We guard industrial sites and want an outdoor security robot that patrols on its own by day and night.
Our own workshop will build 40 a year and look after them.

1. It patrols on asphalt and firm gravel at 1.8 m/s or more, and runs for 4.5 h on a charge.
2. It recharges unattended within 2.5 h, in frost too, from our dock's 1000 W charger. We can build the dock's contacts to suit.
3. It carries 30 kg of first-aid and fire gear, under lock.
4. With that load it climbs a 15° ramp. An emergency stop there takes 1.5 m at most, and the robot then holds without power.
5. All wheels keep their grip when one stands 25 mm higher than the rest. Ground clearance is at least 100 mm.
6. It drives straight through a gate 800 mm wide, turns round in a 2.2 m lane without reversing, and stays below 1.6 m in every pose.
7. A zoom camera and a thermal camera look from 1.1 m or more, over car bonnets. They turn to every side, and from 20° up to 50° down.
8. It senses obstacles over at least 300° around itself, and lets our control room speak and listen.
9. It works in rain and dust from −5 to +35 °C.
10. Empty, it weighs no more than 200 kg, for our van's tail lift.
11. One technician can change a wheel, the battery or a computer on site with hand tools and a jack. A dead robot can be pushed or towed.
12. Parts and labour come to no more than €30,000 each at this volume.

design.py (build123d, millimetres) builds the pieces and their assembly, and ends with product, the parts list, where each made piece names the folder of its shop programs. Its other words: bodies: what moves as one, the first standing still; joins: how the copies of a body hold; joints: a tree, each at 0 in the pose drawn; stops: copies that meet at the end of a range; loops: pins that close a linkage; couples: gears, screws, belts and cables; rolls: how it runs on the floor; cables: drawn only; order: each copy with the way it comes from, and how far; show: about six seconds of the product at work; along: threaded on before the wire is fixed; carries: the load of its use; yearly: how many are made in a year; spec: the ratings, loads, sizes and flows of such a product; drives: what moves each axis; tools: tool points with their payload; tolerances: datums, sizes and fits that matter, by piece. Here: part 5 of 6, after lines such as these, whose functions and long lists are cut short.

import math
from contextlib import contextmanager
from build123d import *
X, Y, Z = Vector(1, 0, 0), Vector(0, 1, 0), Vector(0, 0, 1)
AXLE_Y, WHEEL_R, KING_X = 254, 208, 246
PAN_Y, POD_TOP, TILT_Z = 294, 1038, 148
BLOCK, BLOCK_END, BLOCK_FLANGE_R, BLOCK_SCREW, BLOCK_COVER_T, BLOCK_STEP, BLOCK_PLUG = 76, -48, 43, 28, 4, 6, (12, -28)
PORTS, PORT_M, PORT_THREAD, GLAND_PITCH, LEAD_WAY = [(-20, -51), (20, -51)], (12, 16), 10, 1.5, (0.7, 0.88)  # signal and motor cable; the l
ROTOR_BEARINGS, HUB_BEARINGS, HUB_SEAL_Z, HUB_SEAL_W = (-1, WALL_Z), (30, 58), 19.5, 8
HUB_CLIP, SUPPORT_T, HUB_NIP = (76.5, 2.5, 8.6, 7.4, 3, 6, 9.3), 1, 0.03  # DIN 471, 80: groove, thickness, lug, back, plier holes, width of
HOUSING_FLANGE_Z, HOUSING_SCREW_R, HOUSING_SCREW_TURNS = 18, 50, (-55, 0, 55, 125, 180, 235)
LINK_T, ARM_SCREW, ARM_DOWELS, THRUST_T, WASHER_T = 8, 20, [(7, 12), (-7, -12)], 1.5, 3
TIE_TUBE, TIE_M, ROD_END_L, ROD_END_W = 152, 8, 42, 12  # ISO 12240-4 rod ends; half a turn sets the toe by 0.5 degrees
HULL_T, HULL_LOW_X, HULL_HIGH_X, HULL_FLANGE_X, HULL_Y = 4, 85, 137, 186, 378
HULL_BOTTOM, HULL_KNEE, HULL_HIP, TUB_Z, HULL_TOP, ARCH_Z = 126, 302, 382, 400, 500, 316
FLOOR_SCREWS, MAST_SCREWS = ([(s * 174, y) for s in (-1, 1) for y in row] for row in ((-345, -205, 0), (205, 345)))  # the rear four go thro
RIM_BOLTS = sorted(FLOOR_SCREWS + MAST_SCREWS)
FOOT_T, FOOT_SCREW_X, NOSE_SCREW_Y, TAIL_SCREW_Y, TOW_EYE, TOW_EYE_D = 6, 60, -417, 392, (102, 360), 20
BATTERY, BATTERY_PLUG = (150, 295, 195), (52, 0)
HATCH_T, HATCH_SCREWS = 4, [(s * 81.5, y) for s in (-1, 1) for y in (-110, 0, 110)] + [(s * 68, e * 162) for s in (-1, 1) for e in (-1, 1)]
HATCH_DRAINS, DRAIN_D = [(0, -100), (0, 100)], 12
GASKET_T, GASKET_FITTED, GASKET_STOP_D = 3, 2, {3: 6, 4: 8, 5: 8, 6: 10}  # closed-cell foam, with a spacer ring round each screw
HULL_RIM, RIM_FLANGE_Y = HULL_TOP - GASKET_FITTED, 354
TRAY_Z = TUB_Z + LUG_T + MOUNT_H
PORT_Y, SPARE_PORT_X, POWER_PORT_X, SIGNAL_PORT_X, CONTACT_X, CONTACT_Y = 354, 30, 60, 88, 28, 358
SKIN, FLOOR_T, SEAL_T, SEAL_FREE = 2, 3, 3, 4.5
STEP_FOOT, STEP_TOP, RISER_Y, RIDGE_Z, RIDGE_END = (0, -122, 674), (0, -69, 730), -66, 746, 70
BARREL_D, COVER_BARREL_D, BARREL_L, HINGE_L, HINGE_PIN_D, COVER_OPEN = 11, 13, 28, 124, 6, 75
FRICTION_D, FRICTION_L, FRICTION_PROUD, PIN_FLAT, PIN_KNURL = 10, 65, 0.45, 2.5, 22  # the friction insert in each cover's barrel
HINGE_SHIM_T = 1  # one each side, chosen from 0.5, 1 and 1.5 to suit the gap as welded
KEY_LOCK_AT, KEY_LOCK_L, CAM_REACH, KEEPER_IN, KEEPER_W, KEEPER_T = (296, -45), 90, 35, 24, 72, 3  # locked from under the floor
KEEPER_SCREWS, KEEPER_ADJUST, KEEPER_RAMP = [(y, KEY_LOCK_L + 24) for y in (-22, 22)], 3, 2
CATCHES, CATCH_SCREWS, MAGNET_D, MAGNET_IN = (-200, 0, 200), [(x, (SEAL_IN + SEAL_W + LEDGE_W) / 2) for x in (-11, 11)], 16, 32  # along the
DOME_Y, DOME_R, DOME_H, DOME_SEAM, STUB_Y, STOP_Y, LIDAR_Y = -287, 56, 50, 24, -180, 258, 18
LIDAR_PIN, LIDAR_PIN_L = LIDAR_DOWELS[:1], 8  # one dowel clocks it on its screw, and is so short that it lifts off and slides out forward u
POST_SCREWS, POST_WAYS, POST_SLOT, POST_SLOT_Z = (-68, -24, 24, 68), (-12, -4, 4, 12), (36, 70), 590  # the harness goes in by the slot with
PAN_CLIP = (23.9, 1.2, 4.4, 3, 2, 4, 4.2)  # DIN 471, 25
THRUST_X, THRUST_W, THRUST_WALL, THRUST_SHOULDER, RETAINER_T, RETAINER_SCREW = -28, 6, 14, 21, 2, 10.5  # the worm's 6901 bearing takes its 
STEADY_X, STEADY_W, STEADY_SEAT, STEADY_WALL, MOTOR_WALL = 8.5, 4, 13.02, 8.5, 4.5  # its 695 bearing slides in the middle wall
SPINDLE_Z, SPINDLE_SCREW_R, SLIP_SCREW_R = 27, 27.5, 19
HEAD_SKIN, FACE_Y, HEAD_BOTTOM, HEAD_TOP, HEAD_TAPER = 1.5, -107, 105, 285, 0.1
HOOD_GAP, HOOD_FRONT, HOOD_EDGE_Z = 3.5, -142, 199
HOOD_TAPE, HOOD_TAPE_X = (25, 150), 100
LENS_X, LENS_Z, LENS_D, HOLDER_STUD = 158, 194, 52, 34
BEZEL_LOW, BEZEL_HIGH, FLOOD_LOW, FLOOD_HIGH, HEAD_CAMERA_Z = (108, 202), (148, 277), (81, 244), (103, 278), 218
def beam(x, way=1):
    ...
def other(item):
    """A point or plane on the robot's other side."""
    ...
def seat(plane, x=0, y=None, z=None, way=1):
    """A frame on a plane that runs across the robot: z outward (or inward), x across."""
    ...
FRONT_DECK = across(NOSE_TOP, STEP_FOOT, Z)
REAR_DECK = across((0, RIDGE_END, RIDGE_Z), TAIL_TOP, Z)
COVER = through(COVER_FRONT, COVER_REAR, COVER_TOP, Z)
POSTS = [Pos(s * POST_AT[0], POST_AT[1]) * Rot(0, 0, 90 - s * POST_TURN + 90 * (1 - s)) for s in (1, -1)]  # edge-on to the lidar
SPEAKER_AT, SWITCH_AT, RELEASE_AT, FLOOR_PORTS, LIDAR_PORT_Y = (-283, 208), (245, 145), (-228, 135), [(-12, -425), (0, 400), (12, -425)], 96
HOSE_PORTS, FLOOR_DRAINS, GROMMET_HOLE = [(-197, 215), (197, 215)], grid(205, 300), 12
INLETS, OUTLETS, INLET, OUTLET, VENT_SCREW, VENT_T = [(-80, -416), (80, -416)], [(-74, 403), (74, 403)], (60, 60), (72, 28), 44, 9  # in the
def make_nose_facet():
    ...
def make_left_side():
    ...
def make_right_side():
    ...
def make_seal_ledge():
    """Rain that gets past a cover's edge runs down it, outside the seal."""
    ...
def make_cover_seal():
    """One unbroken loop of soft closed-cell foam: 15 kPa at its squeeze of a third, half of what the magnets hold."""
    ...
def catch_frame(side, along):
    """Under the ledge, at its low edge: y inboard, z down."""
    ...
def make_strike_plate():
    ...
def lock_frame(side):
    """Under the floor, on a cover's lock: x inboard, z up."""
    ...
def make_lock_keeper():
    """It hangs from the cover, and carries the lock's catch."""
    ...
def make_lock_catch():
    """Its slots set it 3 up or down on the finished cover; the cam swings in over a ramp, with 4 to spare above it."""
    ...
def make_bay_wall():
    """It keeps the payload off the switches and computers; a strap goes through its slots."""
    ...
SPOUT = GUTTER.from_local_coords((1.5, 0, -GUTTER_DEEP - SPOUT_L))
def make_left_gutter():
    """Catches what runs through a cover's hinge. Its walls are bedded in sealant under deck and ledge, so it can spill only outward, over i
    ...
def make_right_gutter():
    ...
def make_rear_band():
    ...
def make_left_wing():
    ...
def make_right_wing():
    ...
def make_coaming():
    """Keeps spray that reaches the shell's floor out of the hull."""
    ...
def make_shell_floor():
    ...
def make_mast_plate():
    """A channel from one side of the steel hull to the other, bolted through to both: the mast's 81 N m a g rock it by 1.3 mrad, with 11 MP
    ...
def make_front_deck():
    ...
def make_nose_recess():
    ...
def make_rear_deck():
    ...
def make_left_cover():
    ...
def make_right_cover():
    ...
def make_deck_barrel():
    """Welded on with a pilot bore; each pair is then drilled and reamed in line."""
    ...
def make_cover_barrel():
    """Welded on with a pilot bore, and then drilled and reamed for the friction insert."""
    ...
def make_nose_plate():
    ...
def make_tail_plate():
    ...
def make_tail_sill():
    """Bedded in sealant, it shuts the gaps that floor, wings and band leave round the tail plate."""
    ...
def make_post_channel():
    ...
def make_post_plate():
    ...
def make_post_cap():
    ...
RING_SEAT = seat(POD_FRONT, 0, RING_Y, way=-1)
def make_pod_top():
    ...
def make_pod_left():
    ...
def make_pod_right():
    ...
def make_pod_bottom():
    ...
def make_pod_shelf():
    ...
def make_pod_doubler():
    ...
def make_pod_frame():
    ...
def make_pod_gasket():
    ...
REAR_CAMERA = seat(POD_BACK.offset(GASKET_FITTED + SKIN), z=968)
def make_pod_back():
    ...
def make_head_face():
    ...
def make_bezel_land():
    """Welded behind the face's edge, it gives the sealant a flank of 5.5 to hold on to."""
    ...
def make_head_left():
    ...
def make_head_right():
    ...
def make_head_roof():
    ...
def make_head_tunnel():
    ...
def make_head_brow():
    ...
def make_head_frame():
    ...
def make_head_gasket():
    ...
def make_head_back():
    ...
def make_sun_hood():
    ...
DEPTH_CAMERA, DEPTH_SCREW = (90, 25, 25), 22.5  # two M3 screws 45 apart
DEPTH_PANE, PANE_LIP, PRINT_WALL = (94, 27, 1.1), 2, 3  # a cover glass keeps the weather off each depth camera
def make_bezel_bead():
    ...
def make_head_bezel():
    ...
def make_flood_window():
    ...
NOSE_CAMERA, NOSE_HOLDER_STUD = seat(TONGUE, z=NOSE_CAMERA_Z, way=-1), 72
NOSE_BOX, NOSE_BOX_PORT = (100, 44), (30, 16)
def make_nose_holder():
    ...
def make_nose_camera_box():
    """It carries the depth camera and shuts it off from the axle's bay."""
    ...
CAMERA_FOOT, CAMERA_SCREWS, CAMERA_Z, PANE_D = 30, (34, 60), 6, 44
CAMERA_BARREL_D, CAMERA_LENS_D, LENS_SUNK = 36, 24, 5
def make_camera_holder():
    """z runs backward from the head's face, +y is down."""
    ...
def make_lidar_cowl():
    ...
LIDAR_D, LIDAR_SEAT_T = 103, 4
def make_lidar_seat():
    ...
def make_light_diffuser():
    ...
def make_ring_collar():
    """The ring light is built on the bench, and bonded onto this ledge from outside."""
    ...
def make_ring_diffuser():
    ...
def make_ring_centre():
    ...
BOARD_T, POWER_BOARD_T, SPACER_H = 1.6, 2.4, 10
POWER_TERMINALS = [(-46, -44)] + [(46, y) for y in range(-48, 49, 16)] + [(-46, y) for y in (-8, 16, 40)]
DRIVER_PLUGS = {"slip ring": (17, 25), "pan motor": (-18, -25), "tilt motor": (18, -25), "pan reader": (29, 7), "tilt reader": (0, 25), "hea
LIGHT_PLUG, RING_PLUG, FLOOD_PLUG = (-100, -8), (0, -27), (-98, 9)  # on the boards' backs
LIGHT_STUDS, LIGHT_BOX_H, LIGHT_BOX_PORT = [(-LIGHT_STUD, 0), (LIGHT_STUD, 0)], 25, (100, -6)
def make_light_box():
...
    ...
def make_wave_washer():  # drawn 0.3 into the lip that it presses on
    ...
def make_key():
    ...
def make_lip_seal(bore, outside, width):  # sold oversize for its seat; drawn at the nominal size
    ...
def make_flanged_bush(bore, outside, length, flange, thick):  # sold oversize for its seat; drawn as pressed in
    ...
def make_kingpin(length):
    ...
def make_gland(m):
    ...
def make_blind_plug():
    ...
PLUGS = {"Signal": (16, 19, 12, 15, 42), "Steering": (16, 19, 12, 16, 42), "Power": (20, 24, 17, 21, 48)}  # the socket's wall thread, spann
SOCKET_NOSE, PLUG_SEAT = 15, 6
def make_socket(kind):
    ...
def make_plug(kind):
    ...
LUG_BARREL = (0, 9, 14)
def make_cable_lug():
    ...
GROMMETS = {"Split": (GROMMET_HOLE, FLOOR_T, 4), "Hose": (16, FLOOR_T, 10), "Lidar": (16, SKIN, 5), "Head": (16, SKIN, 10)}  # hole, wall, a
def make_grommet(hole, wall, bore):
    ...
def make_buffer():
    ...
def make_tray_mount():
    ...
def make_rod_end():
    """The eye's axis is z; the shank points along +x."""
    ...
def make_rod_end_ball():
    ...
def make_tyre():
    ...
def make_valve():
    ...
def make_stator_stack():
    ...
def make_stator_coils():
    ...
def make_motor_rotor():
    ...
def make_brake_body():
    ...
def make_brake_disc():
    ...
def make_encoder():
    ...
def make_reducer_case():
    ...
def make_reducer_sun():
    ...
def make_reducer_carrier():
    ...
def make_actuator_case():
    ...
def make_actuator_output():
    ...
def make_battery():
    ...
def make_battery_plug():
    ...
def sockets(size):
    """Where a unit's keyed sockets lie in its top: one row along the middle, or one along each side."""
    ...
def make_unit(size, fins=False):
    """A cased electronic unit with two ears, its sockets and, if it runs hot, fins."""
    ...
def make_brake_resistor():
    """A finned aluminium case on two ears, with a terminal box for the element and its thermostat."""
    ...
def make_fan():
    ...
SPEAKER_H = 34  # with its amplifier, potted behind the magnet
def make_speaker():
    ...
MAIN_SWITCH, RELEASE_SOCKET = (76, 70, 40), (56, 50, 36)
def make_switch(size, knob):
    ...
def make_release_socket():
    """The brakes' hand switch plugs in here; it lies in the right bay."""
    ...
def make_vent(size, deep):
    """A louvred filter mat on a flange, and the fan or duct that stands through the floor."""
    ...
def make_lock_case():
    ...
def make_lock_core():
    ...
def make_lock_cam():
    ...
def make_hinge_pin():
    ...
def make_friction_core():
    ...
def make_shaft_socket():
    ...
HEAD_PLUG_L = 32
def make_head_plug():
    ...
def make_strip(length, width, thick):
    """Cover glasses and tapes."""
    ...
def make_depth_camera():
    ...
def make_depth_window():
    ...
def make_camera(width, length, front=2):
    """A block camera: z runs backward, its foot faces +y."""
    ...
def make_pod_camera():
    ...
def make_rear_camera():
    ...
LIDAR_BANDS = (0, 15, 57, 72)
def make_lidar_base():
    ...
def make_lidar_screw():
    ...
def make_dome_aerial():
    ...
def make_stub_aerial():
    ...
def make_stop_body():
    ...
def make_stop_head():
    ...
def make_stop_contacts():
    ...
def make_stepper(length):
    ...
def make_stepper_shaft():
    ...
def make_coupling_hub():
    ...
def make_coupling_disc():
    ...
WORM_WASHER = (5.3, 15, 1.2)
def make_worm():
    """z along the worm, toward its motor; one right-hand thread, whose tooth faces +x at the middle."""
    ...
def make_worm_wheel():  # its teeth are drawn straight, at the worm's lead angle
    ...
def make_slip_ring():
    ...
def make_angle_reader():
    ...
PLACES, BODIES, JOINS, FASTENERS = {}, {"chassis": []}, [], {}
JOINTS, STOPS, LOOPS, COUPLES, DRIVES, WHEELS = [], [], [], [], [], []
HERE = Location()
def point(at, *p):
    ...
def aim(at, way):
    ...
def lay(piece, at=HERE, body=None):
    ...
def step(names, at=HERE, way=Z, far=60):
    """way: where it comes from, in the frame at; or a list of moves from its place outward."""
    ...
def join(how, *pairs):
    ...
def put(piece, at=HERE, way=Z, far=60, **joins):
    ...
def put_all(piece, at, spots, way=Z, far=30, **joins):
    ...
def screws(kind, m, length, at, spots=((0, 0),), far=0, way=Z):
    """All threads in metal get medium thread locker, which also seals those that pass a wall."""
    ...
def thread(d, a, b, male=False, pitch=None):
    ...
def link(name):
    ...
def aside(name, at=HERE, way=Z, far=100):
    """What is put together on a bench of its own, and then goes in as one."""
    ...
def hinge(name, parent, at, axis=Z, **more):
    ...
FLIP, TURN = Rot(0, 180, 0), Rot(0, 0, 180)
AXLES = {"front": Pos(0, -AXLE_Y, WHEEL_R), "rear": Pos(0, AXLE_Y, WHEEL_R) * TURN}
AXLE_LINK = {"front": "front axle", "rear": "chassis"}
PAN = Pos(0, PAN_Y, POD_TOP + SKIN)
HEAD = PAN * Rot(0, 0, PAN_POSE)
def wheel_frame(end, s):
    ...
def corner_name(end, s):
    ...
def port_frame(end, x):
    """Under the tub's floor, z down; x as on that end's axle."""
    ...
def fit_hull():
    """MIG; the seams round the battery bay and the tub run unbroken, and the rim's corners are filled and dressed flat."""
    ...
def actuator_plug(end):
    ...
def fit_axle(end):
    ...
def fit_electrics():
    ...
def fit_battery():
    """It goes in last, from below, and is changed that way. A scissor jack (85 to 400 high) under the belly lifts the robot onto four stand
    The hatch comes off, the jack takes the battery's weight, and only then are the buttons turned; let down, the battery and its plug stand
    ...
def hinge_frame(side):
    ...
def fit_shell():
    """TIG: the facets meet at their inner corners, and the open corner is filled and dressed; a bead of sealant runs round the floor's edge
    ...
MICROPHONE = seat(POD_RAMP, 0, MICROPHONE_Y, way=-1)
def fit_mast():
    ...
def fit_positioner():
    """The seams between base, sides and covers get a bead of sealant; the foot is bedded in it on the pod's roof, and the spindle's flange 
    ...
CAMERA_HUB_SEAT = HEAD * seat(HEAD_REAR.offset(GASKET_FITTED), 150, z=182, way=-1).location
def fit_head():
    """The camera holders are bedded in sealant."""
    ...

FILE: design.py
def fit_cover(side, k):
    at, name, s = hinge_frame(side), side + " cover", 1 if side == "left" else -1
    with link(name), aside(name, HERE, COVER.z_dir if side == "left" else other(COVER.z_dir), 60):
        cover = put(side.capitalize() + " cover")
        middle = at * Pos(0, 0, (HINGE_L - FRICTION_L) / 2)
        barrel = lay("Cover barrel", middle)
        step([barrel], HERE, -Z, 20)
        join("weld", (barrel, cover))
        catch = lock_frame(s).location * beam(KEEPER_IN).location
        with aside(name + " keeper", lock_frame(s), -Z, 20):
            keeper = put("Lock keeper", lock_frame(s))
            put_all("Clinch nut M5", catch * Pos(0, 0, 2 * KEEPER_T), KEEPER_SCREWS, far=8, press=keeper)
        join("weld", (keeper, cover))
        put("Lock catch", catch, -Y, 50)
        screws("Button", 5, 10, catch * FLIP, KEEPER_SCREWS)
        friction = [lay("Friction case", middle), lay("Friction core", middle, "chassis")]
        step(friction, at, -Z, FRICTION_L + 10)
        join("press", (friction[0], barrel))
        for z, way in ((-FRICTION_PROUD - HINGE_SHIM_T, -Z), (FRICTION_L + FRICTION_PROUD, Z)):
            step([lay("Hinge shim", middle * Pos(0, 0, z), "chassis")], at, way, 10)
        magnets = [put("Cover magnet", catch_frame(s, along).location * Pos(0, MAGNET_IN, -SEAL_T - SKIN), far=14, glue=cover) for along in CATCHES]
    put("Hinge pin", at, -Z, HINGE_L + 10, press=f"Deck barrel-{2 * k - 1}")
    hinge(name, "chassis", at, -Z if side == "left" else Z, range=[0, COVER_OPEN], holds_by=friction)  # 2 N m of friction against 1.1 of its weight
    STOPS.append({"joint": name, "at": 0, "between": [magnets[0], f"Strike plate-{len(CATCHES) * (k - 1) + 1}"]})


fit_hull()
for axle in AXLES:
    fit_axle(axle)
fit_electrics()
with aside("turret", far=520):
    fit_shell()
    with aside("mast", far=300):
        fit_mast()
    for post in POSTS:  # a bead of sealant closes their slots in the deck
        screws("Cap", 6, 20, post * Pos(0, 0, HULL_TOP) * FLIP, [(x, 0) for x in POST_SCREWS])
for bolt in RIM_BOLTS:  # brought in from between the wheels
    screws("Cap", 6, 20 if bolt in MAST_SCREWS else 16, Pos(*bolt, HULL_RIM - HULL_T) * FLIP, way=[Z * 30, Y * (100 - bolt[1]), Z * 360])
screws("Button", 5, 12, Pos(0, 0, HULL_BOTTOM) * FLIP, [(s * FOOT_SCREW_X, y) for s in (-1, 1) for y in (NOSE_SCREW_Y, TAIL_SCREW_Y)])
fit_positioner()
with link("tilt"):
    fit_head()
fit_cover("left", 1)
fit_cover("right", 2)
fit_battery()


def copies(piece, shape):
    return [place * shape for place in PLACES[piece]]


# ======== Electrics
# Rails
#   48 V drive: battery (51.2 V 30 Ah, with its own protection and 80 A fuse) > plug > 60 A fuse > main switch > contactor > both drive controllers, which keep to 45 A together; the return is the negative bar. 10 mm2, then 6 mm2.
#     The safety relay switches the precharge unit on, and only that feeds the contactor's coil: once its 10 ohm have filled the bus to within 3 V, in 0.12 s at 4 mF. It gives up after 1 s.
#     The relay starts only if the contactor's mirror contact shows it open.
#   48 V steering: contactor > a 7.5 A branch fuse for each actuator (3.1 A rated, 6.3 A peak), 1.5 mm2; the return is the negative bar.
#   Braking power that the battery refuses, full or below 0 C: from 59 V the chopper, behind the contactor, puts the bus on two 3.9 ohm resistors side by side, 30 A, 1.8 kW.
#   48 V house: main switch > branch fuses > each converter, 4 A on a 7.5 A fuse; it stays on after a stop.
#   Charging: the two contacts under the tail > ideal diode > 30 A branch fuse > main switch, 18 A, 2 x 4 mm2. The diode keeps the contacts dead, and its dock signal blocks driving.
#     The cells take no charge below 0 C: in frost the battery's own board first puts the dock on its heating film, 2.9 A, until they are at 5 C.
#   24 V: converter, 8 A > safety relay > precharge unit and contactor coil, the four brakes (0.46 A each), and by a 2 A branch fuse the positioner (1.5 A). It also keeps the standby battery charged.
#   Brake release: standby battery > release socket > hand switch, only while it is pressed > the controllers' release inputs > the four brakes, for 35 minutes with all else dead.
#     A bridge in the hand switch's plug blocks driving for as long as it is plugged in.
#   12 V: converter, 16 A, fused on the power board: computers, PoE switch (2.3 A), router, three fans (0.7 A), loudspeaker (0.8 A), lights and head (1.9 A on a 2.5 A fuse, by 3 A plugs and 5 A rings); 15.5 A at the most.
#   PoE, 48 V from the switch: pod camera 3 W, rear camera 8 W, and the lidar's splitter, which gives it 12 V 8 W.
#   5 V: made in the drive controllers (encoders, Hall sensors), on the positioner board (angle readers), and by USB (depth cameras).
# Loads and inputs
#   Wheel motor, 13 A rated and 19 A peak: one channel of its axle's drive controller (30 A), by a power socket in the tub and the pale wheel cable, 3 x 2.5 mm2.
#   Wheel brake, encoder and Hall sensors: that channel's brake output and inputs, by ten poles of a signal socket and the red wheel cable.
#   Steering actuator with its encoder: 48 V from its branch fuse and CAN from its axle's drive controller, by a steering socket and the actuator cable.
#   Pan and tilt steppers and angle readers: the positioner board, which 24 V and the navigation computer's RS-485 reach through the slip ring.
#   Thermal, zoom and head depth cameras, floodlight: the camera hub, by the head's plug in the tilt shaft; its 12 V come from the positioner board, its Ethernet pairs straight from the slip ring.
#   Lidar, pod camera (with the microphone) and rear camera: the PoE switch. Nose depth camera, satellite aerial, inertial unit, dock signal: navigation computer.
#   Loudspeaker: its own amplifier, on the vision processor's line output and 4 A fuse. Stub aerial: router. Fans, light bars and ring light: power board.
#   Stop button: two channels to the safety relay. The controllers brake at once on a ramp of 0.8 s; after 1 s the relay drops their safe-torque-off inputs, the contactor, the brakes' supply and the positioner's.
# Cooling: the filter fans blow 40 m3/h from the nose to the tail, which keeps the inside 13 K over the air in full sun; the lid's fan sends it through the hull.

CABLES, TAKEN = [], {}
RED, DARK, PALE, BLUE, DATA, WINE = "red rubber", "black rubber", "#a9b0b8 plastic", "#27508f plastic", "#6a3d9a plastic", "#5a1c22 plastic"
UNDER_LID, OVER_LID = HULL_RIM - 10, HULL_TOP + 90

def cable(d, finish, *route):
    """A cable along straight runs with bends of three diameters or more; a link's name in the route holds for the corners after it."""
    corners, body = [], "chassis"
    for item in route:
        if isinstance(item, str):
            body = item
        elif not corners or (Vector(item) - corners[-1][1]).length > 0.1:
            corners.append((body, Vector(item)))
    runs = [b - a for (_, a), (_, b) in zip(corners, corners[1:])]
    backs = [0, *(3.3 * d * math.tan(math.radians(a.get_angle(b)) / 2) for a, b in zip(runs, runs[1:])), 0]
    through = []
    for k, run in enumerate(runs):
        way, share = run.normalized(), min(1, run.length / max(backs[k] + backs[k + 1], 0.1))
        for (body, at), back in ((corners[k], backs[k]), (corners[k + 1], -backs[k + 1])):
            spot = at + way * back * share
            if not through or (spot - Vector(through[-1][1])).length > 1:
                through.append([body, [round(v, 2) for v in spot], [round(v, 4) for v in way]])
    CABLES.append({"d": d, "finish": finish, "through": through})


def socket(piece, k=1):
    """The next free socket of a unit, or the next terminal of the power board."""
    size = {**ON_TRAY, **ON_LID, "Main switch": [MAIN_SWITCH], "Release socket": [RELEASE_SOCKET], "Camera hub": [CAMERA_HUB], "Brake chopper": [CHOPPER]}.get(piece)
    free = TAKEN.setdefault((piece, k), sockets(size[0]) if size else [(x, y, POWER_BOARD_T) for x, y in POWER_TERMINALS])
    return Vector(point(PLACES[piece][k - 1], *free.pop(0)))


def over(p, z):
    return Vector(Vector(p).X, Vector(p).Y, z)


def jumper(d, finish, a, b):
    """From socket to socket, over the units."""
    z = UNDER_LID - len(CABLES) % 3 * (5 - d / 2) if max(a.Z, b.Z) < HULL_TOP else OVER_LID - len(CABLES) % 3 * 3
    cable(d, finish, a, over(a, z), over(b, z), b)


def riser(a, x, high=OVER_LID):
    """From a socket to the lid's window at x, and through it."""
    heights = (UNDER_LID - 4, high) if a.Z < HULL_TOP else (high, UNDER_LID - 4)
    return [a, over(a, heights[0]), *((x, LID_WINDOW_Y, z) for z in heights)]


def up_through(d, finish, low, high, x):
    cable(d, finish, *riser(low, x), over(high, OVER_LID), high)


def wire_power():
    def slack(s):
        """A loop over the battery, long enough to lower it through the hatch and unplug it."""
        (x, y), z = BATTERY_PLUG, BATTERY_TOP + 54
        return [(x, y + 12 * s, BATTERY_TOP + 20), (x, y + 12 * s, z), *([] if s > 0 else [(-10, y - 12, z)]), (x if s > 0 else -10, 105, z), (108 * s, 105, z), (108 * s, -60, z), (TRAY_WINDOW[0] + 16 * s, TRAY_WINDOW[1], z)]

    fuse, bar, (x, y) = socket("Main fuse"), socket("Negative bar"), TRAY_WINDOW
    cable(8, RED, *slack(1), *riser(Vector(x + 16, y, TRAY_Z), 108)[1:], over(fuse, OVER_LID), fuse)
    cable(8, DARK, *slack(-1), (x - 16, y, UNDER_LID - 6), over(bar, UNDER_LID - 6), bar)
    jumper(8, RED, socket("Main fuse"), socket("Main switch"))
    up_through(8, RED, socket("Contactor"), socket("Main switch"), 96)
    jumper(6, RED, socket("Main switch"), socket("Branch fuses"))
    for k in (1, 2):
        jumper(6, RED, socket("Contactor"), socket("Drive controller", k))
        jumper(6, DARK, socket("Negative bar"), socket("Drive controller", k))
        jumper(4, PALE, socket("Safety relay"), socket("Drive controller", k))
    for piece, x in (("Converter 24 V", 84), ("Converter 12 V", 76)):
        up_through(4, RED, socket(piece), socket("Branch fuses"), x)
        jumper(4, DARK, socket("Negative bar"), socket(piece))
    up_through(6, DARK, socket("Converter 12 V"), socket("Power board"), 36)
    jumper(4, PALE, socket("Converter 24 V"), socket("Safety relay"))
    jumper(4, PALE, socket("Safety relay"), socket("Contactor"))  # the mirror contact
    jumper(4, RED, socket("Precharge unit"), socket("Contactor"))
    jumper(4, RED, socket("Precharge unit"), socket("Contactor"))
    jumper(4, PALE, socket("Precharge unit"), socket("Safety relay"))
    jumper(4, PALE, socket("Precharge unit"), socket("Contactor"))  # the coil
    jumper(4, DARK, socket("Precharge unit"), socket("Negative bar"))
    up_through(6, RED, socket("Contactor"), socket("Branch fuses"), 46)  # the steering's two fuses
    for d, finish, piece in ((6, RED, "Contactor"), (6, DARK, "Negative bar"), (4, PALE, "Safety relay")):
        jumper(d, finish, socket(piece), socket("Brake chopper"))
    for resistor in PLACES["Brake resistor"]:  # element and thermostat
        jumper(7, PALE, socket("Brake chopper"), Vector(point(resistor, 0, 15 - RESISTOR[1] / 2, RESISTOR[2] - 6)))
    jumper(4, PALE, socket("Converter 24 V"), socket("Standby battery"))
    for piece, k, x in (("Standby battery", 1, -84), ("Drive controller", 1, -72), ("Drive controller", 2, -60)):
        up_through(4, PALE, socket(piece, k), socket("Release socket"), x)
    up_through(4, PALE, socket("Safety relay"), socket("Branch fuses"), 56)
    up_through(5, RED, socket("Charge diode"), socket("Branch fuses"), 66)
    low, high = (Vector(point(port_frame("rear", -SPARE_PORT_X), 0, 0, z)) for z in (60, -30))
    cable(9, DARK, low, high)  # the charge cable's sheath, through its gland
    for lug, s, finish, piece in zip(PLACES["Cable lug"], (-1, 1), (RED, DARK), ("Charge diode", "Negative bar")):
        start, end, beside = Vector(point(lug, *LUG_BARREL)), socket(piece), X * 2.2 * s
        cable(4.2, finish, start, over(start, 250), over(low + beside, 312), low + beside)
        cable(4.2, finish, high + beside, over(high + beside, UNDER_LID), over(end, UNDER_LID), end)


def wire_axle(end, k):
    at, lane = AXLES[end], AXLE_Y - PORT_Y

    def port(kind, x, d, finish):
        """From the controller to a socket in the tub; returns where the cable leaves that socket's plug."""
        start, inside = socket("Drive controller", k), point(port_frame(end, x), 0, 0, -7)
        cable(d, finish, start, over(start, UNDER_LID - 6), over(inside, UNDER_LID - 6), inside)
        return Vector(point(port_frame(end, x), 0, 0, PLUG_SEAT + PLUGS[kind][-1]))

    start, length = port("Steering", SPARE_PORT_X, 4, DATA), PLUGS["Steering"][-1]
    plus, minus = (Vector(point(port_frame(end, SPARE_PORT_X), x, 0, -7)) for x in (-4.5, 4.5))
    cable(3, RED, *riser(socket("Branch fuses"), 12 * (k - 1)), over(plus, UNDER_LID - 4), plus)
    jumper(3, DARK, socket("Negative bar"), minus)
    cable(6, DARK, start, start - Z * 44, point(at, 12, lane - 34, start.Z - 44 - WHEEL_R), AXLE_LINK[end], *(point(actuator_plug(end), 0, 0, length + z) for z in (36, 0)))
    for s in (-1, 1):
        hub, knuckle = wheel_frame(end, s), corner_name(end, s) + " knuckle"
        for (x, y), (kind, port_x, d, finish, high) in zip(PORTS, (("Signal", SIGNAL_PORT_X, 6, WINE, 14), ("Power", POWER_PORT_X, 9, PALE, 0))):
            cable(d, finish, port(kind, s * port_x, d, finish), point(at, s * port_x, lane, y + high), point(at, s * 122, lane, y + high),
                  AXLE_LINK[end], point(at, s * 142, x * s - 24, y + high / 2), knuckle, point(hub, x, y, -72), point(hub, x, y, -4))
        inside = lambda *spots: [knuckle, *(point(hub, *p) for p in spots)]
        way = lambda port, shares, beside=0: [tuple(Vector(*port) * share + Z.cross(Vector(*port)).normalized() * beside + Z * z) for share, z in shares]
        for spread, colour in ((-1, RED), (0, DARK), (1, BLUE)):  # the motor's three phases
            cable(3, colour, *inside(*way(PORTS[1], ((0.97, -4), (0.92, 0), (0.77, 6.8), (0.61, 6.8)), 3.1 * spread)))
        to_brake = [*way(PORTS[0], ((1, -4), (0.94, 0), (0.75, 5))), (-15, -27, 5), (-28.7, -7.5, 5)]
        cable(1.2, DARK, *inside(*to_brake, (-29, -7.5, -20), (-27.2, -7, -23)))
        cable(1.2, PALE, *inside(*way(PORTS[0], ((1, -4), (0.94, 0), (0.77, 7.5), (0.61, 7.5)), 2)))  # Hall sensors
        cable(1.2, BLUE, *inside(*to_brake, (-29.3, -6, BLOCK_END + 2), (-18, 0, BLOCK_END + 2)))


def wire_shell():
    outlets = {piece: socket("Power board") for piece in ("Navigation computer", "Vision processor", "Ethernet switch", "Router")}
    for piece, outlet in outlets.items():
        jumper(4, DARK, outlet, socket(piece))
    start = socket("Power board")
    cable(2.5, DARK, start, over(start, 556), (10, 20, 556), (10, 20, HULL_TOP + 22), (10, FAN_AT[1] - 40, HULL_TOP + 22))
    for x, y in INLETS:
        cable(2.5, DARK, start, over(start, 576), (x, -360, 576), (x, y, 562), (x, y, HULL_TOP + 36))
    jumper(4, DATA, socket("Power board"), socket("Navigation computer"))
    for piece, k, x in (("Drive controller", 1, -24), ("Drive controller", 2, -12), ("Inertial unit", 1, -36), ("Charge diode", 1, -44)):
        up_through(4, DATA, socket(piece, k), socket("Navigation computer"), x)
    for piece in ("Navigation computer", "Vision processor", "Router", "Lidar splitter"):
        jumper(5, BLUE, socket("Ethernet switch"), socket(piece))
    for piece, y, deep in (("Navigation computer", DOME_Y, 12), ("Router", STUB_Y, 12)):
        stud, end = seat(FRONT_DECK, 0, y), socket(piece)
        cable(3, DARK, point(stud, 0, 0, -deep), point(stud, 0, 0, -deep - 20), over(end, point(stud, 0, 0, -deep - 20)[2] - 6), end)
    speaker = Vector(*SPEAKER_AT, HULL_TOP + FLOOR_T + SPEAKER_H)
    for finish, start, end in ((DARK, speaker, socket("Vision processor")), (RED, speaker + X * 8, outlets["Vision processor"])):  # its signal and its 12 V
        cable(3, finish, start, over(start, 580), over(end, 580), end)
    end = socket("Lidar splitter")
    cable(5, DARK, (0, LIDAR_Y + LIDAR_D / 2 + 9, RIDGE_Z + 13), (0, LIDAR_PORT_Y + 0.5, RIDGE_Z + 13), (0, LIDAR_PORT_Y + 0.5, 660), over(end, 610), end)
    button = seat(REAR_DECK, 0, STOP_Y).offset(SKIN)
    cable(5, "yellow rubber", *riser(socket("Safety relay"), 24, 570), point(button, 0, 0, -104), point(button, 0, 0, -47))
    (port_x, port_z), end = NOSE_BOX_PORT, socket("Navigation computer")
    camera, (x, y) = Vector(point(NOSE_CAMERA, port_x, -DEPTH_CAMERA[1] / 2, port_z)), FLOOR_PORTS[2]
    cable(4, DARK, camera, over(camera, 436), (x, y, 474), (x, y, 570), over(end, OVER_LID), end)
    for back, (x, y) in zip(PLACES["Light board"], FLOOR_PORTS):
        start, port = socket("Power board"), (-LIGHT_BOX_PORT[0], LIGHT_BOX_PORT[1])
        cable(4, DARK, start, over(start, 572), (48, y * 0.45, 572), (48, y * 0.85, 572), (x, y, 560), (x, y, 300), *(point(back, *port, z) for z in (-40, -12)), point(back, *LIGHT_PLUG, 0))
    for spout, (x, y) in zip((other(SPOUT), SPOUT), HOSE_PORTS):
        cable(10, "clear", spout, over(spout, 660), (x, y, 600), (x, y, HULL_TOP - 6))


def wire_mast():
    """Every lead of the mast ends on the lid, and unplugs there."""
    def up_post(piece, k, way, top):
        start, low = socket(piece), POST_SLOT_Z - 16
        return [start, over(start, low + 3 * way), point(POSTS[k], (-1) ** k * -100, 45 + 5 * way, low + 3 * way), *(point(POSTS[k], POST_WAYS[way], y, z) for y, z in ((45, low), (0, low + 36), (0, top)))]

    slip = Vector(point(PAN, 0, 0, SPINDLE_Z - 2.5))
    for d, finish, way_up, lead in ((4.5, DARK, ("Power board", 0, 0, 975), X * 5), (4.5, PALE, ("Branch fuses", 0, 1, 975), X * 0), (4.5, BLUE, ("Ethernet switch", 1, 0, 975), X * -5),
                                    (3, DATA, ("Navigation computer", 0, 2, 970), Y * 5)):
        cable(d, finish, *up_post(*way_up), over(slip + lead, 995), slip + lead)
    cable(5, BLUE, *up_post("Ethernet switch", 1, 2, 962), point(REAR_CAMERA, 0, 0, -40), point(REAR_CAMERA, 0, 0, 0))
    cable(5, BLUE, *up_post("Ethernet switch", 1, 1, 950), (-20, 150, 945), (-8, 100, 890), point(RING_SEAT, 0, 0, 52), point(RING_SEAT, 0, 0, 28))
    cable(3, DARK, *up_post("Power board", 0, 3, 942), (40, 150, 938), *(point(PLACES["Ring board"][0], *RING_PLUG, z) for z in (-26, 0)))
    cable(3, DARK, point(MICROPHONE, 0, 0, 5), point(MICROPHONE, 0, 0, 24), point(RING_SEAT, 10, 0, 42), point(RING_SEAT, 10, 0, 28))


def wire_head():
    run = lambda *items: [item if isinstance(item, str) else point(HEAD, *item) for item in items]
    driver = lambda name: [point(PLACES["Positioner board"][0], *DRIVER_PLUGS[name], BOARD_T + z) for z in (12, 0)]

    def hub():
        at = socket("Camera hub")
        return at + Vector(aim(CAMERA_HUB_SEAT, Z)) * 24, at

    cable(3, DARK, *run("pan", (0, 0, BRACKET_TOP), (0, 0, 129), (22, -20, 129)), *driver("slip ring"))
    cable(3, DARK, *run("pan", (-45, 46, 118.2), (-45, 46, 130), (36, 46, 130), (40, 36, 84)), *driver("pan motor"))
    cable(3, DARK, *run("pan", (-25.8, -42, 84), (36, -42, 84)), *driver("tilt motor"))
    cable(2, BLUE, *run("pan", (30, -14, READER_Z + 3.5), (30, -27, READER_Z + 3.5)), *driver("pan reader"))
    cable(2, BLUE, *run("pan", (65, -14, TILT_Z + 24), (65, -28, TILT_Z + 24), (47, -26, 134)), *driver("tilt reader"))
    into_shaft = lambda y: ["tilt", (12, y, 128), (34, y, TILT_Z), (TILT_END - 14, y, TILT_Z)]
    cable(3, DARK, "pan", *driver("head")[::-1], *run((20, 34, 130), (-8, 22, 130), *into_shaft(1.6)))
    cable(3, BLUE, *run("pan", (-1, -1, BRACKET_TOP), (-1, -1, 128), (-20, -16, 128), (-4, -22, 128), *into_shaft(-1.6)))
    cable(5, DARK, *run("tilt", (TILT_END + HEAD_PLUG_L, 0, TILT_Z), (TILT_END + HEAD_PLUG_L + 22, 0, TILT_Z)), *hub())
    for x, length, via in ((LENS_X, 92, []), (-LENS_X, 66, [(-150, 30, 215), (-120, 75, 256), (125, 75, 256)])):
        back = FACE_Y + CAMERA_Z + length
        cable(4, BLUE, *run("tilt", (x, back, LENS_Z), (x, back + 20, LENS_Z), *via), *hub())
    cable(3, DARK, "tilt", *(point(PLACES["Flood board"][0], *FLOOD_PLUG, z) for z in (0, -32)), *run((128, 10, 250)), *hub())
    cable(3, DARK, *run("tilt", (32, -87, HEAD_CAMERA_Z + DEPTH_CAMERA[1] / 2), (32, -87, 256), (124, -20, 256)), *hub())


wire_power()
for number, axle in enumerate(AXLES, 1):
    wire_axle(axle, number)
wire_shell()
wire_mast()
wire_head()


if __name__ == "__main__":
    assembly = Compound(children=[
        *copies("Belly frame", make_belly_frame()),  # Belly frame
        *copies("Bulkhead", make_bulkhead()),  # Bulkhead
        *copies("Button ledge", make_button_ledge()),  # Button ledge
        *copies("Stop bridge", make_stop_bridge()),  # Stop bridge
        *copies("Rock stop", make_rock_stop()),  # Rock stop
        *copies("Outer bulkhead", make_outer_bulkhead()),  # Outer bulkhead
        *copies("Nose foot", make_nose_foot()),  # Nose foot
        *copies("Tail foot", make_tail_foot()),  # Tail foot
        *copies("Hull side", make_hull_side()),  # Hull side
        *copies("Hull end", make_hull_end()),  # Hull end
        *copies("Clinch nut M6", make_clinch_nut(6)),  # Clinch nut M6
        *copies("Steel weld stud M4x10", make_weld_stud(4, 10)),  # Steel weld stud M4x10
        *copies("Tray lug", make_tray_lug()),  # Tray lug
        *copies("Signal socket", make_socket("Signal")),  # Signal socket
        *copies("Power socket", make_socket("Power")),  # Power socket
        *copies("Steering socket", make_socket("Steering")),  # Steering socket
        *copies("Blind plug", make_blind_plug()),  # Blind plug
        *copies("Cable gland M16", make_gland(16)),  # Cable gland M16
        *copies("Battery guide", make_battery_guide()),  # Battery guide
        *copies("Tapping screw 2.9x9.5", make_screw("Tapping", 2.9, 9.5)),  # Tapping screw 2.9x9.5
        *copies("Rock buffer", make_buffer()),  # Rock buffer
        *copies("Contact block", make_contact_block()),  # Contact block
        *copies("Cap screw M4x12", make_screw("Cap", 4, 12)),  # Cap screw M4x12
        *copies("Charge contact", make_charge_contact()),  # Charge contact
        *copies("Cable lug", make_cable_lug()),  # Cable lug
        *copies("Button screw M6x10", make_screw("Button", 6, 10)),  # Button screw M6x10
        *copies("Lower arm", make_lower_arm()),  # Lower arm
        *copies("Axle web", make_axle_web()),  # Axle web
        *copies("Upper arm", make_upper_arm()),  # Upper arm
        *copies("Pivot bush", make_flanged_bush(20.04, 23, 11.5, 30, 1.5)),  # Pivot bush
        *copies("Kingpin bush", make_flanged_bush(16.04, 18, 11, 24, 1)),  # Kingpin bush
        *copies("Steering actuator case", make_actuator_case()),  # Steering actuator case
        *copies("Steering actuator output", make_actuator_output()),  # Steering actuator output
        *copies("Cap screw M6x16", make_screw("Cap", 6, 16)),  # Cap screw M6x16
        *copies("Cap screw M8x10", make_screw("Cap", 8, 10)),  # Cap screw M8x10
        *copies("Steering lever", make_steering_lever()),  # Steering lever
        *copies("Spring pin", make_spring_pin(6, 16)),  # Spring pin
        *copies("Cap screw M5x16", make_screw("Cap", 5, 16)),  # Cap screw M5x16
        *copies("Motor housing", make_motor_housing()),  # Motor housing
        *copies("Reducer case", make_reducer_case()),  # Reducer case
        *copies("Reducer sun", make_reducer_sun()),  # Reducer sun
        *copies("Reducer carrier", make_reducer_carrier()),  # Reducer carrier
        *copies("Countersunk screw M5x16", make_screw("Countersunk", 5, 16)),  # Countersunk screw M5x16
        *copies("Stator stack", make_stator_stack()),  # Stator stack
        *copies("Stator coils", make_stator_coils()),  # Stator coils
        *copies("Rotor shaft", make_rotor_shaft()),  # Rotor shaft
        *copies("Motor rotor", make_motor_rotor()),  # Motor rotor
        *copies("Rotor bearing inner", make_sleeve(12, 15.8, 6)),  # Rotor bearing inner
        *copies("Rotor bearing outer", make_sleeve(16.4, 24, 6, 0.3)),  # Rotor bearing outer
        *copies("Encoder magnet", make_sleeve(0, 6, 2.5)),  # Encoder magnet
        *copies("Knuckle", make_knuckle()),  # Knuckle
        *copies("Wave washer", make_wave_washer()),  # Wave washer
        *copies("Brake body", make_brake_body()),  # Brake body
        *copies("Brake disc", make_brake_disc()),  # Brake disc
        *copies("Cap screw M3x30", make_screw("Cap", 3, 30)),  # Cap screw M3x30
        *copies("Brake block", make_brake_block()),  # Brake block
        *copies("Set screw M6x6", make_screw("Set", 6, 6)),  # Set screw M6x6
        *copies("Block cover", make_block_cover()),  # Block cover
        *copies("Wheel encoder", make_encoder()),  # Wheel encoder
        *copies("Button screw M3x6", make_screw("Button", 3, 6)),  # Button screw M3x6
        *copies("Cap screw M4x50", make_screw("Cap", 4, 50)),  # Cap screw M4x50
        *copies("Cable gland M12", make_gland(12)),  # Cable gland M12
        *copies("Seal ring", make_sleeve(80, 85, HUB_BEARINGS[0] - HOUSING_FLANGE_Z, 0.5)),  # Seal ring
        *copies("Wheel hub", make_wheel_hub()),  # Wheel hub
        *copies("Hub bearing inner", make_sleeve(80, 86.3, 10)),  # Hub bearing inner
        *copies("Hub bearing outer", make_sleeve(86.9, 100, 10, 0.3)),  # Hub bearing outer
        *copies("Hub sleeve", make_hub_sleeve()),  # Hub sleeve
        *copies("Hub spacer", make_hub_spacer()),  # Hub spacer
        *copies("Hub seal", make_lip_seal(85, 105, HUB_SEAL_W)),  # Hub seal
        *copies("Support ring", make_sleeve(80, 86, SUPPORT_T)),  # Support ring
        *copies("Hub circlip", make_circlip(*HUB_CLIP)),  # Hub circlip
        *copies("Drive cap", make_drive_cap()),  # Drive cap
        *copies("Countersunk screw M4x12", make_screw("Countersunk", 4, 12)),  # Countersunk screw M4x12
        *copies("Dowel 5x14", make_dowel(5, 14)),  # Dowel 5x14
        *copies("Steering arm B", make_steering_arm_b()),  # Steering arm B
        *copies("Countersunk screw M6x20", make_screw("Countersunk", 6, 20)),  # Countersunk screw M6x20
        *copies("Upper kingpin", make_kingpin(20)),  # Upper kingpin
        *copies("Thrust washer", make_sleeve(16.2, 30, THRUST_T)),  # Thrust washer
        *copies("Kingpin washer", make_sleeve(17, 30, WASHER_T)),  # Kingpin washer
        *copies("Lower kingpin", make_kingpin(16)),  # Lower kingpin
        *copies("Tie rod", make_tie_rod()),  # Tie rod
        *copies("Rod end", make_rod_end()),  # Rod end
        *copies("Rod end ball", make_rod_end_ball()),  # Rod end ball
        *copies("Lock nut", make_nut(TIE_M, 13, 4)),  # Lock nut
        *copies("Cap screw M8x20", make_screw("Cap", 8, 20)),  # Cap screw M8x20
        *copies("Steering arm A", make_steering_arm_a()),  # Steering arm A
        *copies("Pivot pin", make_pivot_pin()),  # Pivot pin
        *copies("Cap screw M5x12", make_screw("Cap", 5, 12)),  # Cap screw M5x12
        *copies("Signal plug", make_plug("Signal")),  # Signal plug
        *copies("Power plug", make_plug("Power")),  # Power plug
        *copies("Steering plug", make_plug("Steering")),  # Steering plug
        *copies("Rim", make_rim()),  # Rim
        *copies("Tyre", make_tyre()),  # Tyre
        *copies("Valve", make_valve()),  # Valve
        *copies("Wheel disc", make_wheel_disc()),  # Wheel disc
        *copies("Countersunk screw M6x16", make_screw("Countersunk", 6, 16)),  # Countersunk screw M6x16
        *copies("Wheel ring", make_wheel_ring()),  # Wheel ring
        *copies("Countersunk screw M8x25", make_screw("Countersunk", 8, 25)),  # Countersunk screw M8x25
        *copies("Axle block", make_axle_block()),  # Axle block
        *copies("Cap screw M8x40", make_screw("Cap", 8, 40)),  # Cap screw M8x40
        *copies("Brake chopper", make_unit(CHOPPER)),  # Brake chopper
        *copies("Brake resistor", make_brake_resistor()),  # Brake resistor
        *copies("Battery strap", make_battery_strap()),  # Battery strap
        *copies("Battery pad", make_battery_pad()),  # Battery pad
        *copies("Cap screw M6x12", make_screw("Cap", 6, 12)),  # Cap screw M6x12
        *copies("Tray mount", make_tray_mount()),  # Tray mount
        *copies("Tray", make_tray()),  # Tray
        *copies("Drive controller", make_unit(ON_TRAY["Drive controller"][0], fins=True)),  # Drive controller
        *copies("Contactor", make_unit(ON_TRAY["Contactor"][0])),  # Contactor
        *copies("Precharge unit", make_unit(ON_TRAY["Precharge unit"][0])),  # Precharge unit
        *copies("Converter 24 V", make_unit(ON_TRAY["Converter 24 V"][0], fins=True)),  # Converter 24 V
        *copies("Converter 12 V", make_unit(ON_TRAY["Converter 12 V"][0], fins=True)),  # Converter 12 V
        *copies("Negative bar", make_unit(ON_TRAY["Negative bar"][0])),  # Negative bar
        *copies("Inertial unit", make_unit(ON_TRAY["Inertial unit"][0])),  # Inertial unit
        *copies("Charge diode", make_unit(ON_TRAY["Charge diode"][0])),  # Charge diode
        *copies("Safety relay", make_unit(ON_TRAY["Safety relay"][0])),  # Safety relay
        *copies("Standby battery", make_unit(ON_TRAY["Standby battery"][0])),  # Standby battery
        *copies("Button screw M4x6", make_screw("Button", 4, 6)),  # Button screw M4x6
        *copies("Hull lid", make_hull_lid()),  # Hull lid
        *copies("Navigation computer", make_unit(ON_LID["Navigation computer"][0], fins=True)),  # Navigation computer
        *copies("Vision processor", make_unit(ON_LID["Vision processor"][0], fins=True)),  # Vision processor
        *copies("Ethernet switch", make_unit(ON_LID["Ethernet switch"][0])),  # Ethernet switch
        *copies("Router", make_unit(ON_LID["Router"][0])),  # Router
        *copies("Lidar splitter", make_unit(ON_LID["Lidar splitter"][0])),  # Lidar splitter
        *copies("Main fuse", make_unit(ON_LID["Main fuse"][0])),  # Main fuse
        *copies("Branch fuses", make_unit(ON_LID["Branch fuses"][0])),  # Branch fuses
        *copies("Standoff", make_standoff()),  # Standoff
        *copies("Power board", make_power_board()),  # Power board
        *copies("Fan", make_fan()),  # Fan
        *copies("Cap screw M4x30", make_screw("Cap", 4, 30)),  # Cap screw M4x30
        *copies("Button screw M4x8", make_screw("Button", 4, 8)),  # Button screw M4x8
        *copies("Deck gasket", make_deck_gasket()),  # Deck gasket
        *copies("Gasket stop M6", make_sleeve(6.3, GASKET_STOP_D[6], GASKET_FITTED)),  # Gasket stop M6
        *copies("Shell floor", make_shell_floor()),  # Shell floor
        *copies("Clinch nut M5", make_clinch_nut(5)),  # Clinch nut M5
        *copies("Mast plate", make_mast_plate()),  # Mast plate
        *copies("Coaming", make_coaming()),  # Coaming
        *copies("Bay wall", make_bay_wall()),  # Bay wall
        *copies("Weld stud M4x10", make_weld_stud(4, 10)),  # Weld stud M4x10
        *copies("Left side", make_left_side()),  # Left side
        *copies("Right side", make_right_side()),  # Right side
        *copies("Nose facet", make_nose_facet()),  # Nose facet
        *copies("Rear band", make_rear_band()),  # Rear band
        *copies("Left wing", make_left_wing()),  # Left wing
        *copies("Right wing", make_right_wing()),  # Right wing
        *copies("Rear deck", make_rear_deck()),  # Rear deck
        *copies("Deck barrel", make_deck_barrel()),  # Deck barrel
        *copies("Front deck", make_front_deck()),  # Front deck
        *copies("Nose recess", make_nose_recess()),  # Nose recess
        *copies("Seal ledge", make_seal_ledge()),  # Seal ledge
        *copies("Cover seal", make_cover_seal()),  # Cover seal
        *copies("Strike plate", make_strike_plate()),  # Strike plate
        *copies("Tail sill", make_tail_sill()),  # Tail sill
        *copies("Left gutter", make_left_gutter()),  # Left gutter
        *copies("Right gutter", make_right_gutter()),  # Right gutter
        *copies("Split grommet", make_grommet(*GROMMETS["Split"])),  # Split grommet
        *copies("Hose grommet", make_grommet(*GROMMETS["Hose"])),  # Hose grommet
        *copies("Floor drain", make_grommet(DRAIN_D, FLOOR_T, 0)),  # Floor drain
        *copies("Filter fan", make_vent(INLET, 38)),  # Filter fan
        *copies("Outlet filter", make_vent(OUTLET, 6)),  # Outlet filter
        *copies("Lidar grommet", make_grommet(*GROMMETS["Lidar"])),  # Lidar grommet
        *copies("Loudspeaker", make_speaker()),  # Loudspeaker
        *copies("Flange nut M4", make_nut(4, 7, 4.5, 10)),  # Flange nut M4
        *copies("Main switch", make_switch(MAIN_SWITCH, 44)),  # Main switch
        *copies("Release socket", make_release_socket()),  # Release socket
        *copies("Lock case", make_lock_case()),  # Lock case
        *copies("Lock core", make_lock_core()),  # Lock core
        *copies("Lock case nut", make_nut(20, 24, 4)),  # Lock case nut
        *copies("Lock cam", make_lock_cam()),  # Lock cam
        *copies("Dome aerial", make_dome_aerial()),  # Dome aerial
        *copies("Aerial nut", make_nut(16, 22, 5)),  # Aerial nut
        *copies("Stub aerial", make_stub_aerial()),  # Stub aerial
        *copies("Stop button body", make_stop_body()),  # Stop button body
        *copies("Stop button head", make_stop_head()),  # Stop button head
        *copies("Stop button nut", make_nut(22, 27, 6)),  # Stop button nut
        *copies("Stop button contacts", make_stop_contacts()),  # Stop button contacts
        *copies("Lidar seat", make_lidar_seat()),  # Lidar seat
        *copies("Dowel 4x8", make_dowel(4, LIDAR_PIN_L)),  # Dowel 4x8
        *copies("Lidar base", make_lidar_base()),  # Lidar base

        *copies("Lidar window", make_sleeve(0, LIDAR_D - 1, LIDAR_BANDS[2] - LIDAR_BANDS[1])),  # Lidar window
        *copies("Lidar cap", make_sleeve(0, LIDAR_D, LIDAR_BANDS[3] - LIDAR_BANDS[2], 0.5)),  # Lidar cap
        *copies("Lidar screw", make_lidar_screw()),  # Lidar screw
        *copies("Lidar cowl", make_lidar_cowl()),  # Lidar cowl
        *copies("Nose plate", make_nose_plate()),  # Nose plate
        *copies("Weld stud M4x12", make_weld_stud(4, 12)),  # Weld stud M4x12
        *copies("Weld stud M4x30", make_weld_stud(4, 30)),  # Weld stud M4x30
        *copies("Light diffuser", make_light_diffuser()),  # Light diffuser
        *copies("Spacer", make_sleeve(5.7, 8, SPACER_H)),  # Spacer
        *copies("Light board", make_light_board()),  # Light board
        *copies("Light box", make_light_box()),  # Light box
        *copies("Nose holder", make_nose_holder()),  # Nose holder
        *copies("Depth camera glass", make_strip(*DEPTH_PANE)),  # Depth camera glass
        *copies("Nose camera box", make_nose_camera_box()),  # Nose camera box
        *copies("Depth camera", make_depth_camera()),  # Depth camera
        *copies("Depth camera window", make_depth_window()),  # Depth camera window
        *copies("Tail plate", make_tail_plate()),  # Tail plate
        *copies("Tail diffuser", make_light_diffuser()),  # Tail diffuser
        *copies("Pod shelf", make_pod_shelf()),  # Pod shelf
        *copies("Post channel", make_post_channel()),  # Post channel
        *copies("Post plate", make_post_plate()),  # Post plate
        *copies("Post cap", make_post_cap()),  # Post cap
        *copies("Pod left", make_pod_left()),  # Pod left
        *copies("Pod right", make_pod_right()),  # Pod right
        *copies("Pod frame", make_pod_frame()),  # Pod frame
        *copies("Pod bottom", make_pod_bottom()),  # Pod bottom
        *copies("Pod top", make_pod_top()),  # Pod top
        *copies("Pod doubler", make_pod_doubler()),  # Pod doubler
        *copies("Ring collar", make_ring_collar()),  # Ring collar
        *copies("Microphone", make_sleeve(0, 10, 5)),  # Microphone
        *copies("Ring centre", make_ring_centre()),  # Ring centre
        *copies("Weld stud M3x20", make_weld_stud(3, 20)),  # Weld stud M3x20
        *copies("Ring diffuser", make_ring_diffuser()),  # Ring diffuser
        *copies("Pod camera", make_pod_camera()),  # Pod camera
        *copies("Ring board", make_ring_board()),  # Ring board
        *copies("Nut M3", make_nut(3, 5.5, 2.4)),  # Nut M3
        *copies("Pod back", make_pod_back()),  # Pod back
        *copies("Rear camera", make_rear_camera()),  # Rear camera
        *copies("Pod gasket", make_pod_gasket()),  # Pod gasket
        *copies("Gasket stop M4", make_sleeve(4.3, GASKET_STOP_D[4], GASKET_FITTED)),  # Gasket stop M4
        *copies("Cap screw M6x20", make_screw("Cap", 6, 20)),  # Cap screw M6x20
        *copies("Button screw M5x12", make_screw("Button", 5, 12)),  # Button screw M5x12
        *copies("Positioner foot", make_positioner_foot()),  # Positioner foot
        *copies("Pan spindle", make_pan_spindle()),  # Pan spindle
        *copies("Slip ring stator", make_slip_ring()),  # Slip ring stator
        *copies("Slip ring rotor", make_sleeve(6, 8, BRACKET_TOP - SPINDLE_Z - 14.2)),  # Slip ring rotor
        *copies("Positioner base", make_positioner_base()),  # Positioner base
        *copies("Pan bearing inner", make_sleeve(25, 28.8, 7)),  # Pan bearing inner
        *copies("Pan bearing outer", make_sleeve(29.4, 37, 7, 0.3)),  # Pan bearing outer
        *copies("Pan seal", make_lip_seal(28, 40, 7)),  # Pan seal
        *copies("Parallel key", make_key()),  # Parallel key
        *copies("Worm wheel", make_worm_wheel()),  # Worm wheel
        *copies("Set screw M4x6", make_screw("Set", 4, 6)),  # Set screw M4x6
        *copies("Pan circlip", make_circlip(*PAN_CLIP)),  # Pan circlip
        *copies("Angle ring", make_sleeve(25, 41, 6)),  # Angle ring
        *copies("Ring bracket", make_ring_bracket()),  # Ring bracket
        *copies("Angle reader", make_angle_reader()),  # Angle reader
        *copies("Tapping screw 2.9x13", make_screw("Tapping", 2.9, 13)),  # Tapping screw 2.9x13
        *copies("Cap screw M3x10", make_screw("Cap", 3, 10)),  # Cap screw M3x10
        *copies("Worm carrier", make_worm_carrier()),  # Worm carrier
        *copies("Pan stepper", make_stepper(34)),  # Pan stepper
        *copies("Pan stepper shaft", make_stepper_shaft()),  # Pan stepper shaft
        *copies("Worm", make_worm()),  # Worm
        *copies("Coupling hub", make_coupling_hub()),  # Coupling hub
        *copies("Coupling disc", make_coupling_disc()),  # Coupling disc
        *copies("Set screw M3x4", make_screw("Set", 3, 4)),  # Set screw M3x4
        *copies("Button screw M3x8", make_screw("Button", 3, 8)),  # Button screw M3x8
        *copies("Worm bearing inner", make_sleeve(12, 15.8, THRUST_W)),  # Worm bearing inner
        *copies("Worm bearing outer", make_sleeve(16.4, 24, THRUST_W, 0.3)),  # Worm bearing outer
        *copies("Steady bearing inner", make_sleeve(5, 7.6, STEADY_W)),  # Steady bearing inner
        *copies("Steady bearing outer", make_sleeve(8.2, 13, STEADY_W, 0.3)),  # Steady bearing outer
        *copies("Worm washer", make_sleeve(*WORM_WASHER)),  # Worm washer
        *copies("Button screw M5x10", make_screw("Button", 5, 10)),  # Button screw M5x10
        *copies("Worm retainer", make_worm_retainer()),  # Worm retainer
        *copies("Countersunk screw M3x8", make_screw("Countersunk", 3, 8)),  # Countersunk screw M3x8
        *copies("Dowel 3x14", make_dowel(3, 14)),  # Dowel 3x14
        *copies("Cap screw M4x14", make_screw("Cap", 4, 14)),  # Cap screw M4x14
        *copies("Positioner side", make_positioner_side()),  # Positioner side
        *copies("Tilt bearing inner", make_sleeve(17, 19.9, 5)),  # Tilt bearing inner
        *copies("Tilt bearing outer", make_sleeve(20.5, 26, 5, 0.3)),  # Tilt bearing outer
        *copies("Tilt seal", make_lip_seal(17, 25, 4)),  # Tilt seal
        *copies("Tilt shaft", make_tilt_shaft()),  # Tilt shaft
        *copies("Shaft socket", make_shaft_socket()),  # Shaft socket
        *copies("Shaft plug", make_sleeve(0, 11.5, 8, 1.2)),  # Shaft plug
        *copies("Tilt stepper", make_stepper(48)),  # Tilt stepper
        *copies("Tilt stepper shaft", make_stepper_shaft()),  # Tilt stepper shaft
        *copies("Button screw M3x12", make_screw("Button", 3, 12)),  # Button screw M3x12
        *copies("Positioner board", make_positioner_board()),  # Positioner board
        *copies("Countersunk screw M4x20", make_screw("Countersunk", 4, 20)),  # Countersunk screw M4x20
        *copies("Positioner cover", make_positioner_cover()),  # Positioner cover
        *copies("Button screw M3x10", make_screw("Button", 3, 10)),  # Button screw M3x10
        *copies("Tapping screw 2.9x16", make_screw("Tapping", 2.9, 16)),  # Tapping screw 2.9x16
        *copies("Yoke arm", make_yoke_arm()),  # Yoke arm
        *copies("Set screw M5x8", make_screw("Set", 5, 8)),  # Set screw M5x8
        *copies("Cap screw M5x30", make_screw("Cap", 5, 30)),  # Cap screw M5x30
        *copies("Dowel 6x14", make_dowel(6, 14)),  # Dowel 6x14
        *copies("Yoke plate", make_yoke_plate()),  # Yoke plate
        *copies("Countersunk screw M4x16", make_screw("Countersunk", 4, 16)),  # Countersunk screw M4x16
        *copies("Head tunnel", make_head_tunnel()),  # Head tunnel
        *copies("Head brow", make_head_brow()),  # Head brow
        *copies("Head left", make_head_left()),  # Head left
        *copies("Head right", make_head_right()),  # Head right
        *copies("Head face", make_head_face()),  # Head face
        *copies("Bezel land", make_bezel_land()),  # Bezel land
        *copies("Head roof", make_head_roof()),  # Head roof
        *copies("Head frame", make_head_frame()),  # Head frame
        *copies("Head drain", make_grommet(DRAIN_D, HEAD_SKIN, 0)),  # Head drain
        *copies("Head grommet", make_grommet(*GROMMETS["Head"])),  # Head grommet
        *copies("Camera holder", make_camera_holder()),  # Camera holder
        *copies("Thermal camera", make_camera(44, 66, -2)),  # Thermal camera
        *copies("Thermal lens", make_sleeve(0, CAMERA_LENS_D, 1.5)),  # Thermal lens
        *copies("Lens seal", make_sleeve(CAMERA_BARREL_D - 1, PANE_D, 3)),  # Lens seal
        *copies("Zoom window", make_sleeve(0, PANE_D, 2)),  # Zoom window
        *copies("Zoom camera", make_camera(50, 92)),  # Zoom camera
        *copies("Head bezel", make_head_bezel()),  # Head bezel
        *copies("Flood window", make_flood_window()),  # Flood window
        *copies("Flood board", make_flood_board()),  # Flood board
        *copies("Bezel bead", make_bezel_bead()),  # Bezel bead
        *copies("Hood tape", make_strip(*HOOD_TAPE, HOOD_GAP - HEAD_SKIN)),  # Hood tape
        *copies("Sun hood", make_sun_hood()),  # Sun hood
        *copies("Head plug", make_head_plug()),  # Head plug
        *copies("Head back", make_head_back()),  # Head back
        *copies("Head gasket", make_head_gasket()),  # Head gasket
        *copies("Gasket stop M3", make_sleeve(3.3, GASKET_STOP_D[3], GASKET_FITTED)),  # Gasket stop M3
        *copies("Camera hub", make_unit(CAMERA_HUB)),  # Camera hub
        *copies("Left cover", make_left_cover()),  # Left cover
        *copies("Cover barrel", make_cover_barrel()),  # Cover barrel
        *copies("Lock keeper", make_lock_keeper()),  # Lock keeper
        *copies("Lock catch", make_lock_catch()),  # Lock catch
        *copies("Friction case", make_sleeve(8.1, FRICTION_D + 0.04, FRICTION_L, 0.3)),  # Friction case
        *copies("Friction core", make_friction_core()),  # Friction core
        *copies("Hinge shim", make_sleeve(6.4, 12, HINGE_SHIM_T)),  # Hinge shim
        *copies("Cover magnet", make_sleeve(0, MAGNET_D, SEAL_T + SKIN, 0.3)),  # Cover magnet
        *copies("Hinge pin", make_hinge_pin()),  # Hinge pin
        *copies("Right cover", make_right_cover()),  # Right cover
        *copies("Battery", make_battery()),  # Battery
        *copies("Battery plug", make_battery_plug()),  # Battery plug
        *copies("Turn button", make_turn_button()),  # Turn button
        *copies("Countersunk screw M6x12", make_screw("Countersunk", 6, 12)),  # Countersunk screw M6x12
        *copies("Battery hatch", make_battery_hatch()),  # Battery hatch
        *copies("Hatch gasket", make_hatch_gasket()),  # Hatch gasket
        *copies("Gasket stop M5", make_sleeve(5.3, GASKET_STOP_D[5], GASKET_FITTED)),  # Gasket stop M5
        *copies("Hatch drain", make_grommet(DRAIN_D, HATCH_T, 0)),  # Hatch drain
        *copies("Countersunk screw M5x12", make_screw("Countersunk", 5, 12)),  # Countersunk screw M5x12
    ])

GREY, BLACK = "#66726f paint", "#1f2024 paint"
SHEET, PLATE, STEEL, STAINLESS = "aluminium 5052-H32", "aluminium 6061-T6", "mild steel S235", "stainless steel 303"


def made(material, finish, *names):
    return {name: {"folder": name.lower().replace(" ", "_"), "material": material, "finish": finish} for name in names}


def bought(name, material, finish, grams=None, threads=None):
    return {"bought": name, "material": material, "finish": finish, **({"grams": grams} if grams else {}), **({"threads": threads} if threads else {})}


def tapped_in(d, spots, start, end):
    return [thread(d, (x, y, start), (x, y, end)) for x, y in spots]


def rings(piece, name, **more):
    return {f"{piece} {ring_name}": {"bought": name, **more} for ring_name in ("inner", "outer")}


MOTOR = "frameless torque motor 70 x 18, bore 40, 48 V, 4800 rpm, 1.25 N m at 13 A, Hall sensors"
BRAKE = "permanent-magnet brake, on when unpowered, 1.5 N m, for holding and emergency stops of 600 J, 24 V 11 W, D bore 10, 56 x 33"
REDUCER = "planetary reducer kit, two stages, 50 to 1, 64 x 37, floating flange carrier (0.5 each way) without output bearing, 60 N m, 100 at peak"
ACTUATOR = "brushless servo actuator 48 V 150 W, planetary gearbox 100 to 1, 70 N m, absolute output encoder, CAN driver, L-coded M12 socket, IP65"
WORM_SET = "steel worm and bronze wheel, module 1, one start, 50 teeth, centres 34, matched to 0.06 of backlash"
COUPLING = "Oldham coupling 12 x 14.2, bores 5, 1 N m"
KEY_LOCK = "keyed quarter-turn lock, IP65, long housing M20 x 90, cam 35"
FRICTION = "friction hinge insert 10 x 65, 2 N m both ways, knurled case, D bore 6"
ROD_END = "lined rod end ISO 12240-4, M8 male, right-hand, bore 8, 10 kN"
STOP_BUTTON = "emergency stop button, IP65, for a 22 mm hole, mushroom 40, twist release, two break contacts"
LIDAR = "3D lidar, 16 channels, 360 degrees, 103 x 72, 12 V 8 W, IP67"
STEREO = "stereo depth camera 90 x 25 x 25, USB 5 V 3 W"
THERMAL = "thermal network camera module 640 x 512 with sealed germanium lens, 12 V 3 W"
SLIP_RING = "capsule slip ring 22 mm, gold rings: four of 5 A for power, eight for Ethernet and signals"
STEPPERS = {"Pan": ("NEMA stepper motor 17, 42 x 34, D shaft 5, 7.5 long to order, 0.28 N m, 1.3 A", 220), "Tilt": ("NEMA stepper motor 17, 42 x 48, D shaft 5, 7.5 long to order, 0.55 N m, 1.5 A", 365)}
CONNECTORS = {"Signal": "M12, A-coded, 12 poles, IP67, 30 V 1.5 A", "Steering": "M12, L-coded, 4 poles and screen, IP67, 63 V 12 A", "Power": "M17, keyed, IP67, 20 A"}  # no plug fits another kind's socket
CAMERA_THREADS = [thread(3, (0, CAMERA_FOOT, z), (0, CAMERA_FOOT - 6, z)) for z in CAMERA_SCREWS]

PIECES = {
    **made(SHEET, GREY, "Nose facet", "Left side", "Right side", "Rear band", "Pod top", "Pod left", "Pod right", "Pod bottom", "Pod shelf", "Pod frame", "Pod doubler", "Ring centre",
           "Head face", "Bezel land", "Head left", "Head right", "Head roof", "Head frame", "Head back"),
    **made(SHEET, BLACK, "Left wing", "Right wing", "Shell floor", "Mast plate", "Coaming", "Bay wall", "Seal ledge", "Front deck", "Nose recess", "Rear deck", "Nose plate", "Tail plate", "Post channel", "Post plate", "Post cap", "Pod back", "Head tunnel", "Head brow"),
    **made(SHEET, "#33343b paint", "Left cover", "Right cover", "Lock keeper", "Sun hood"),
    **made(SHEET, "aluminium", "Tray", "Hull lid", "Lidar seat", "Block cover"),
    **made(PLATE, BLACK, "Deck barrel", "Cover barrel"),
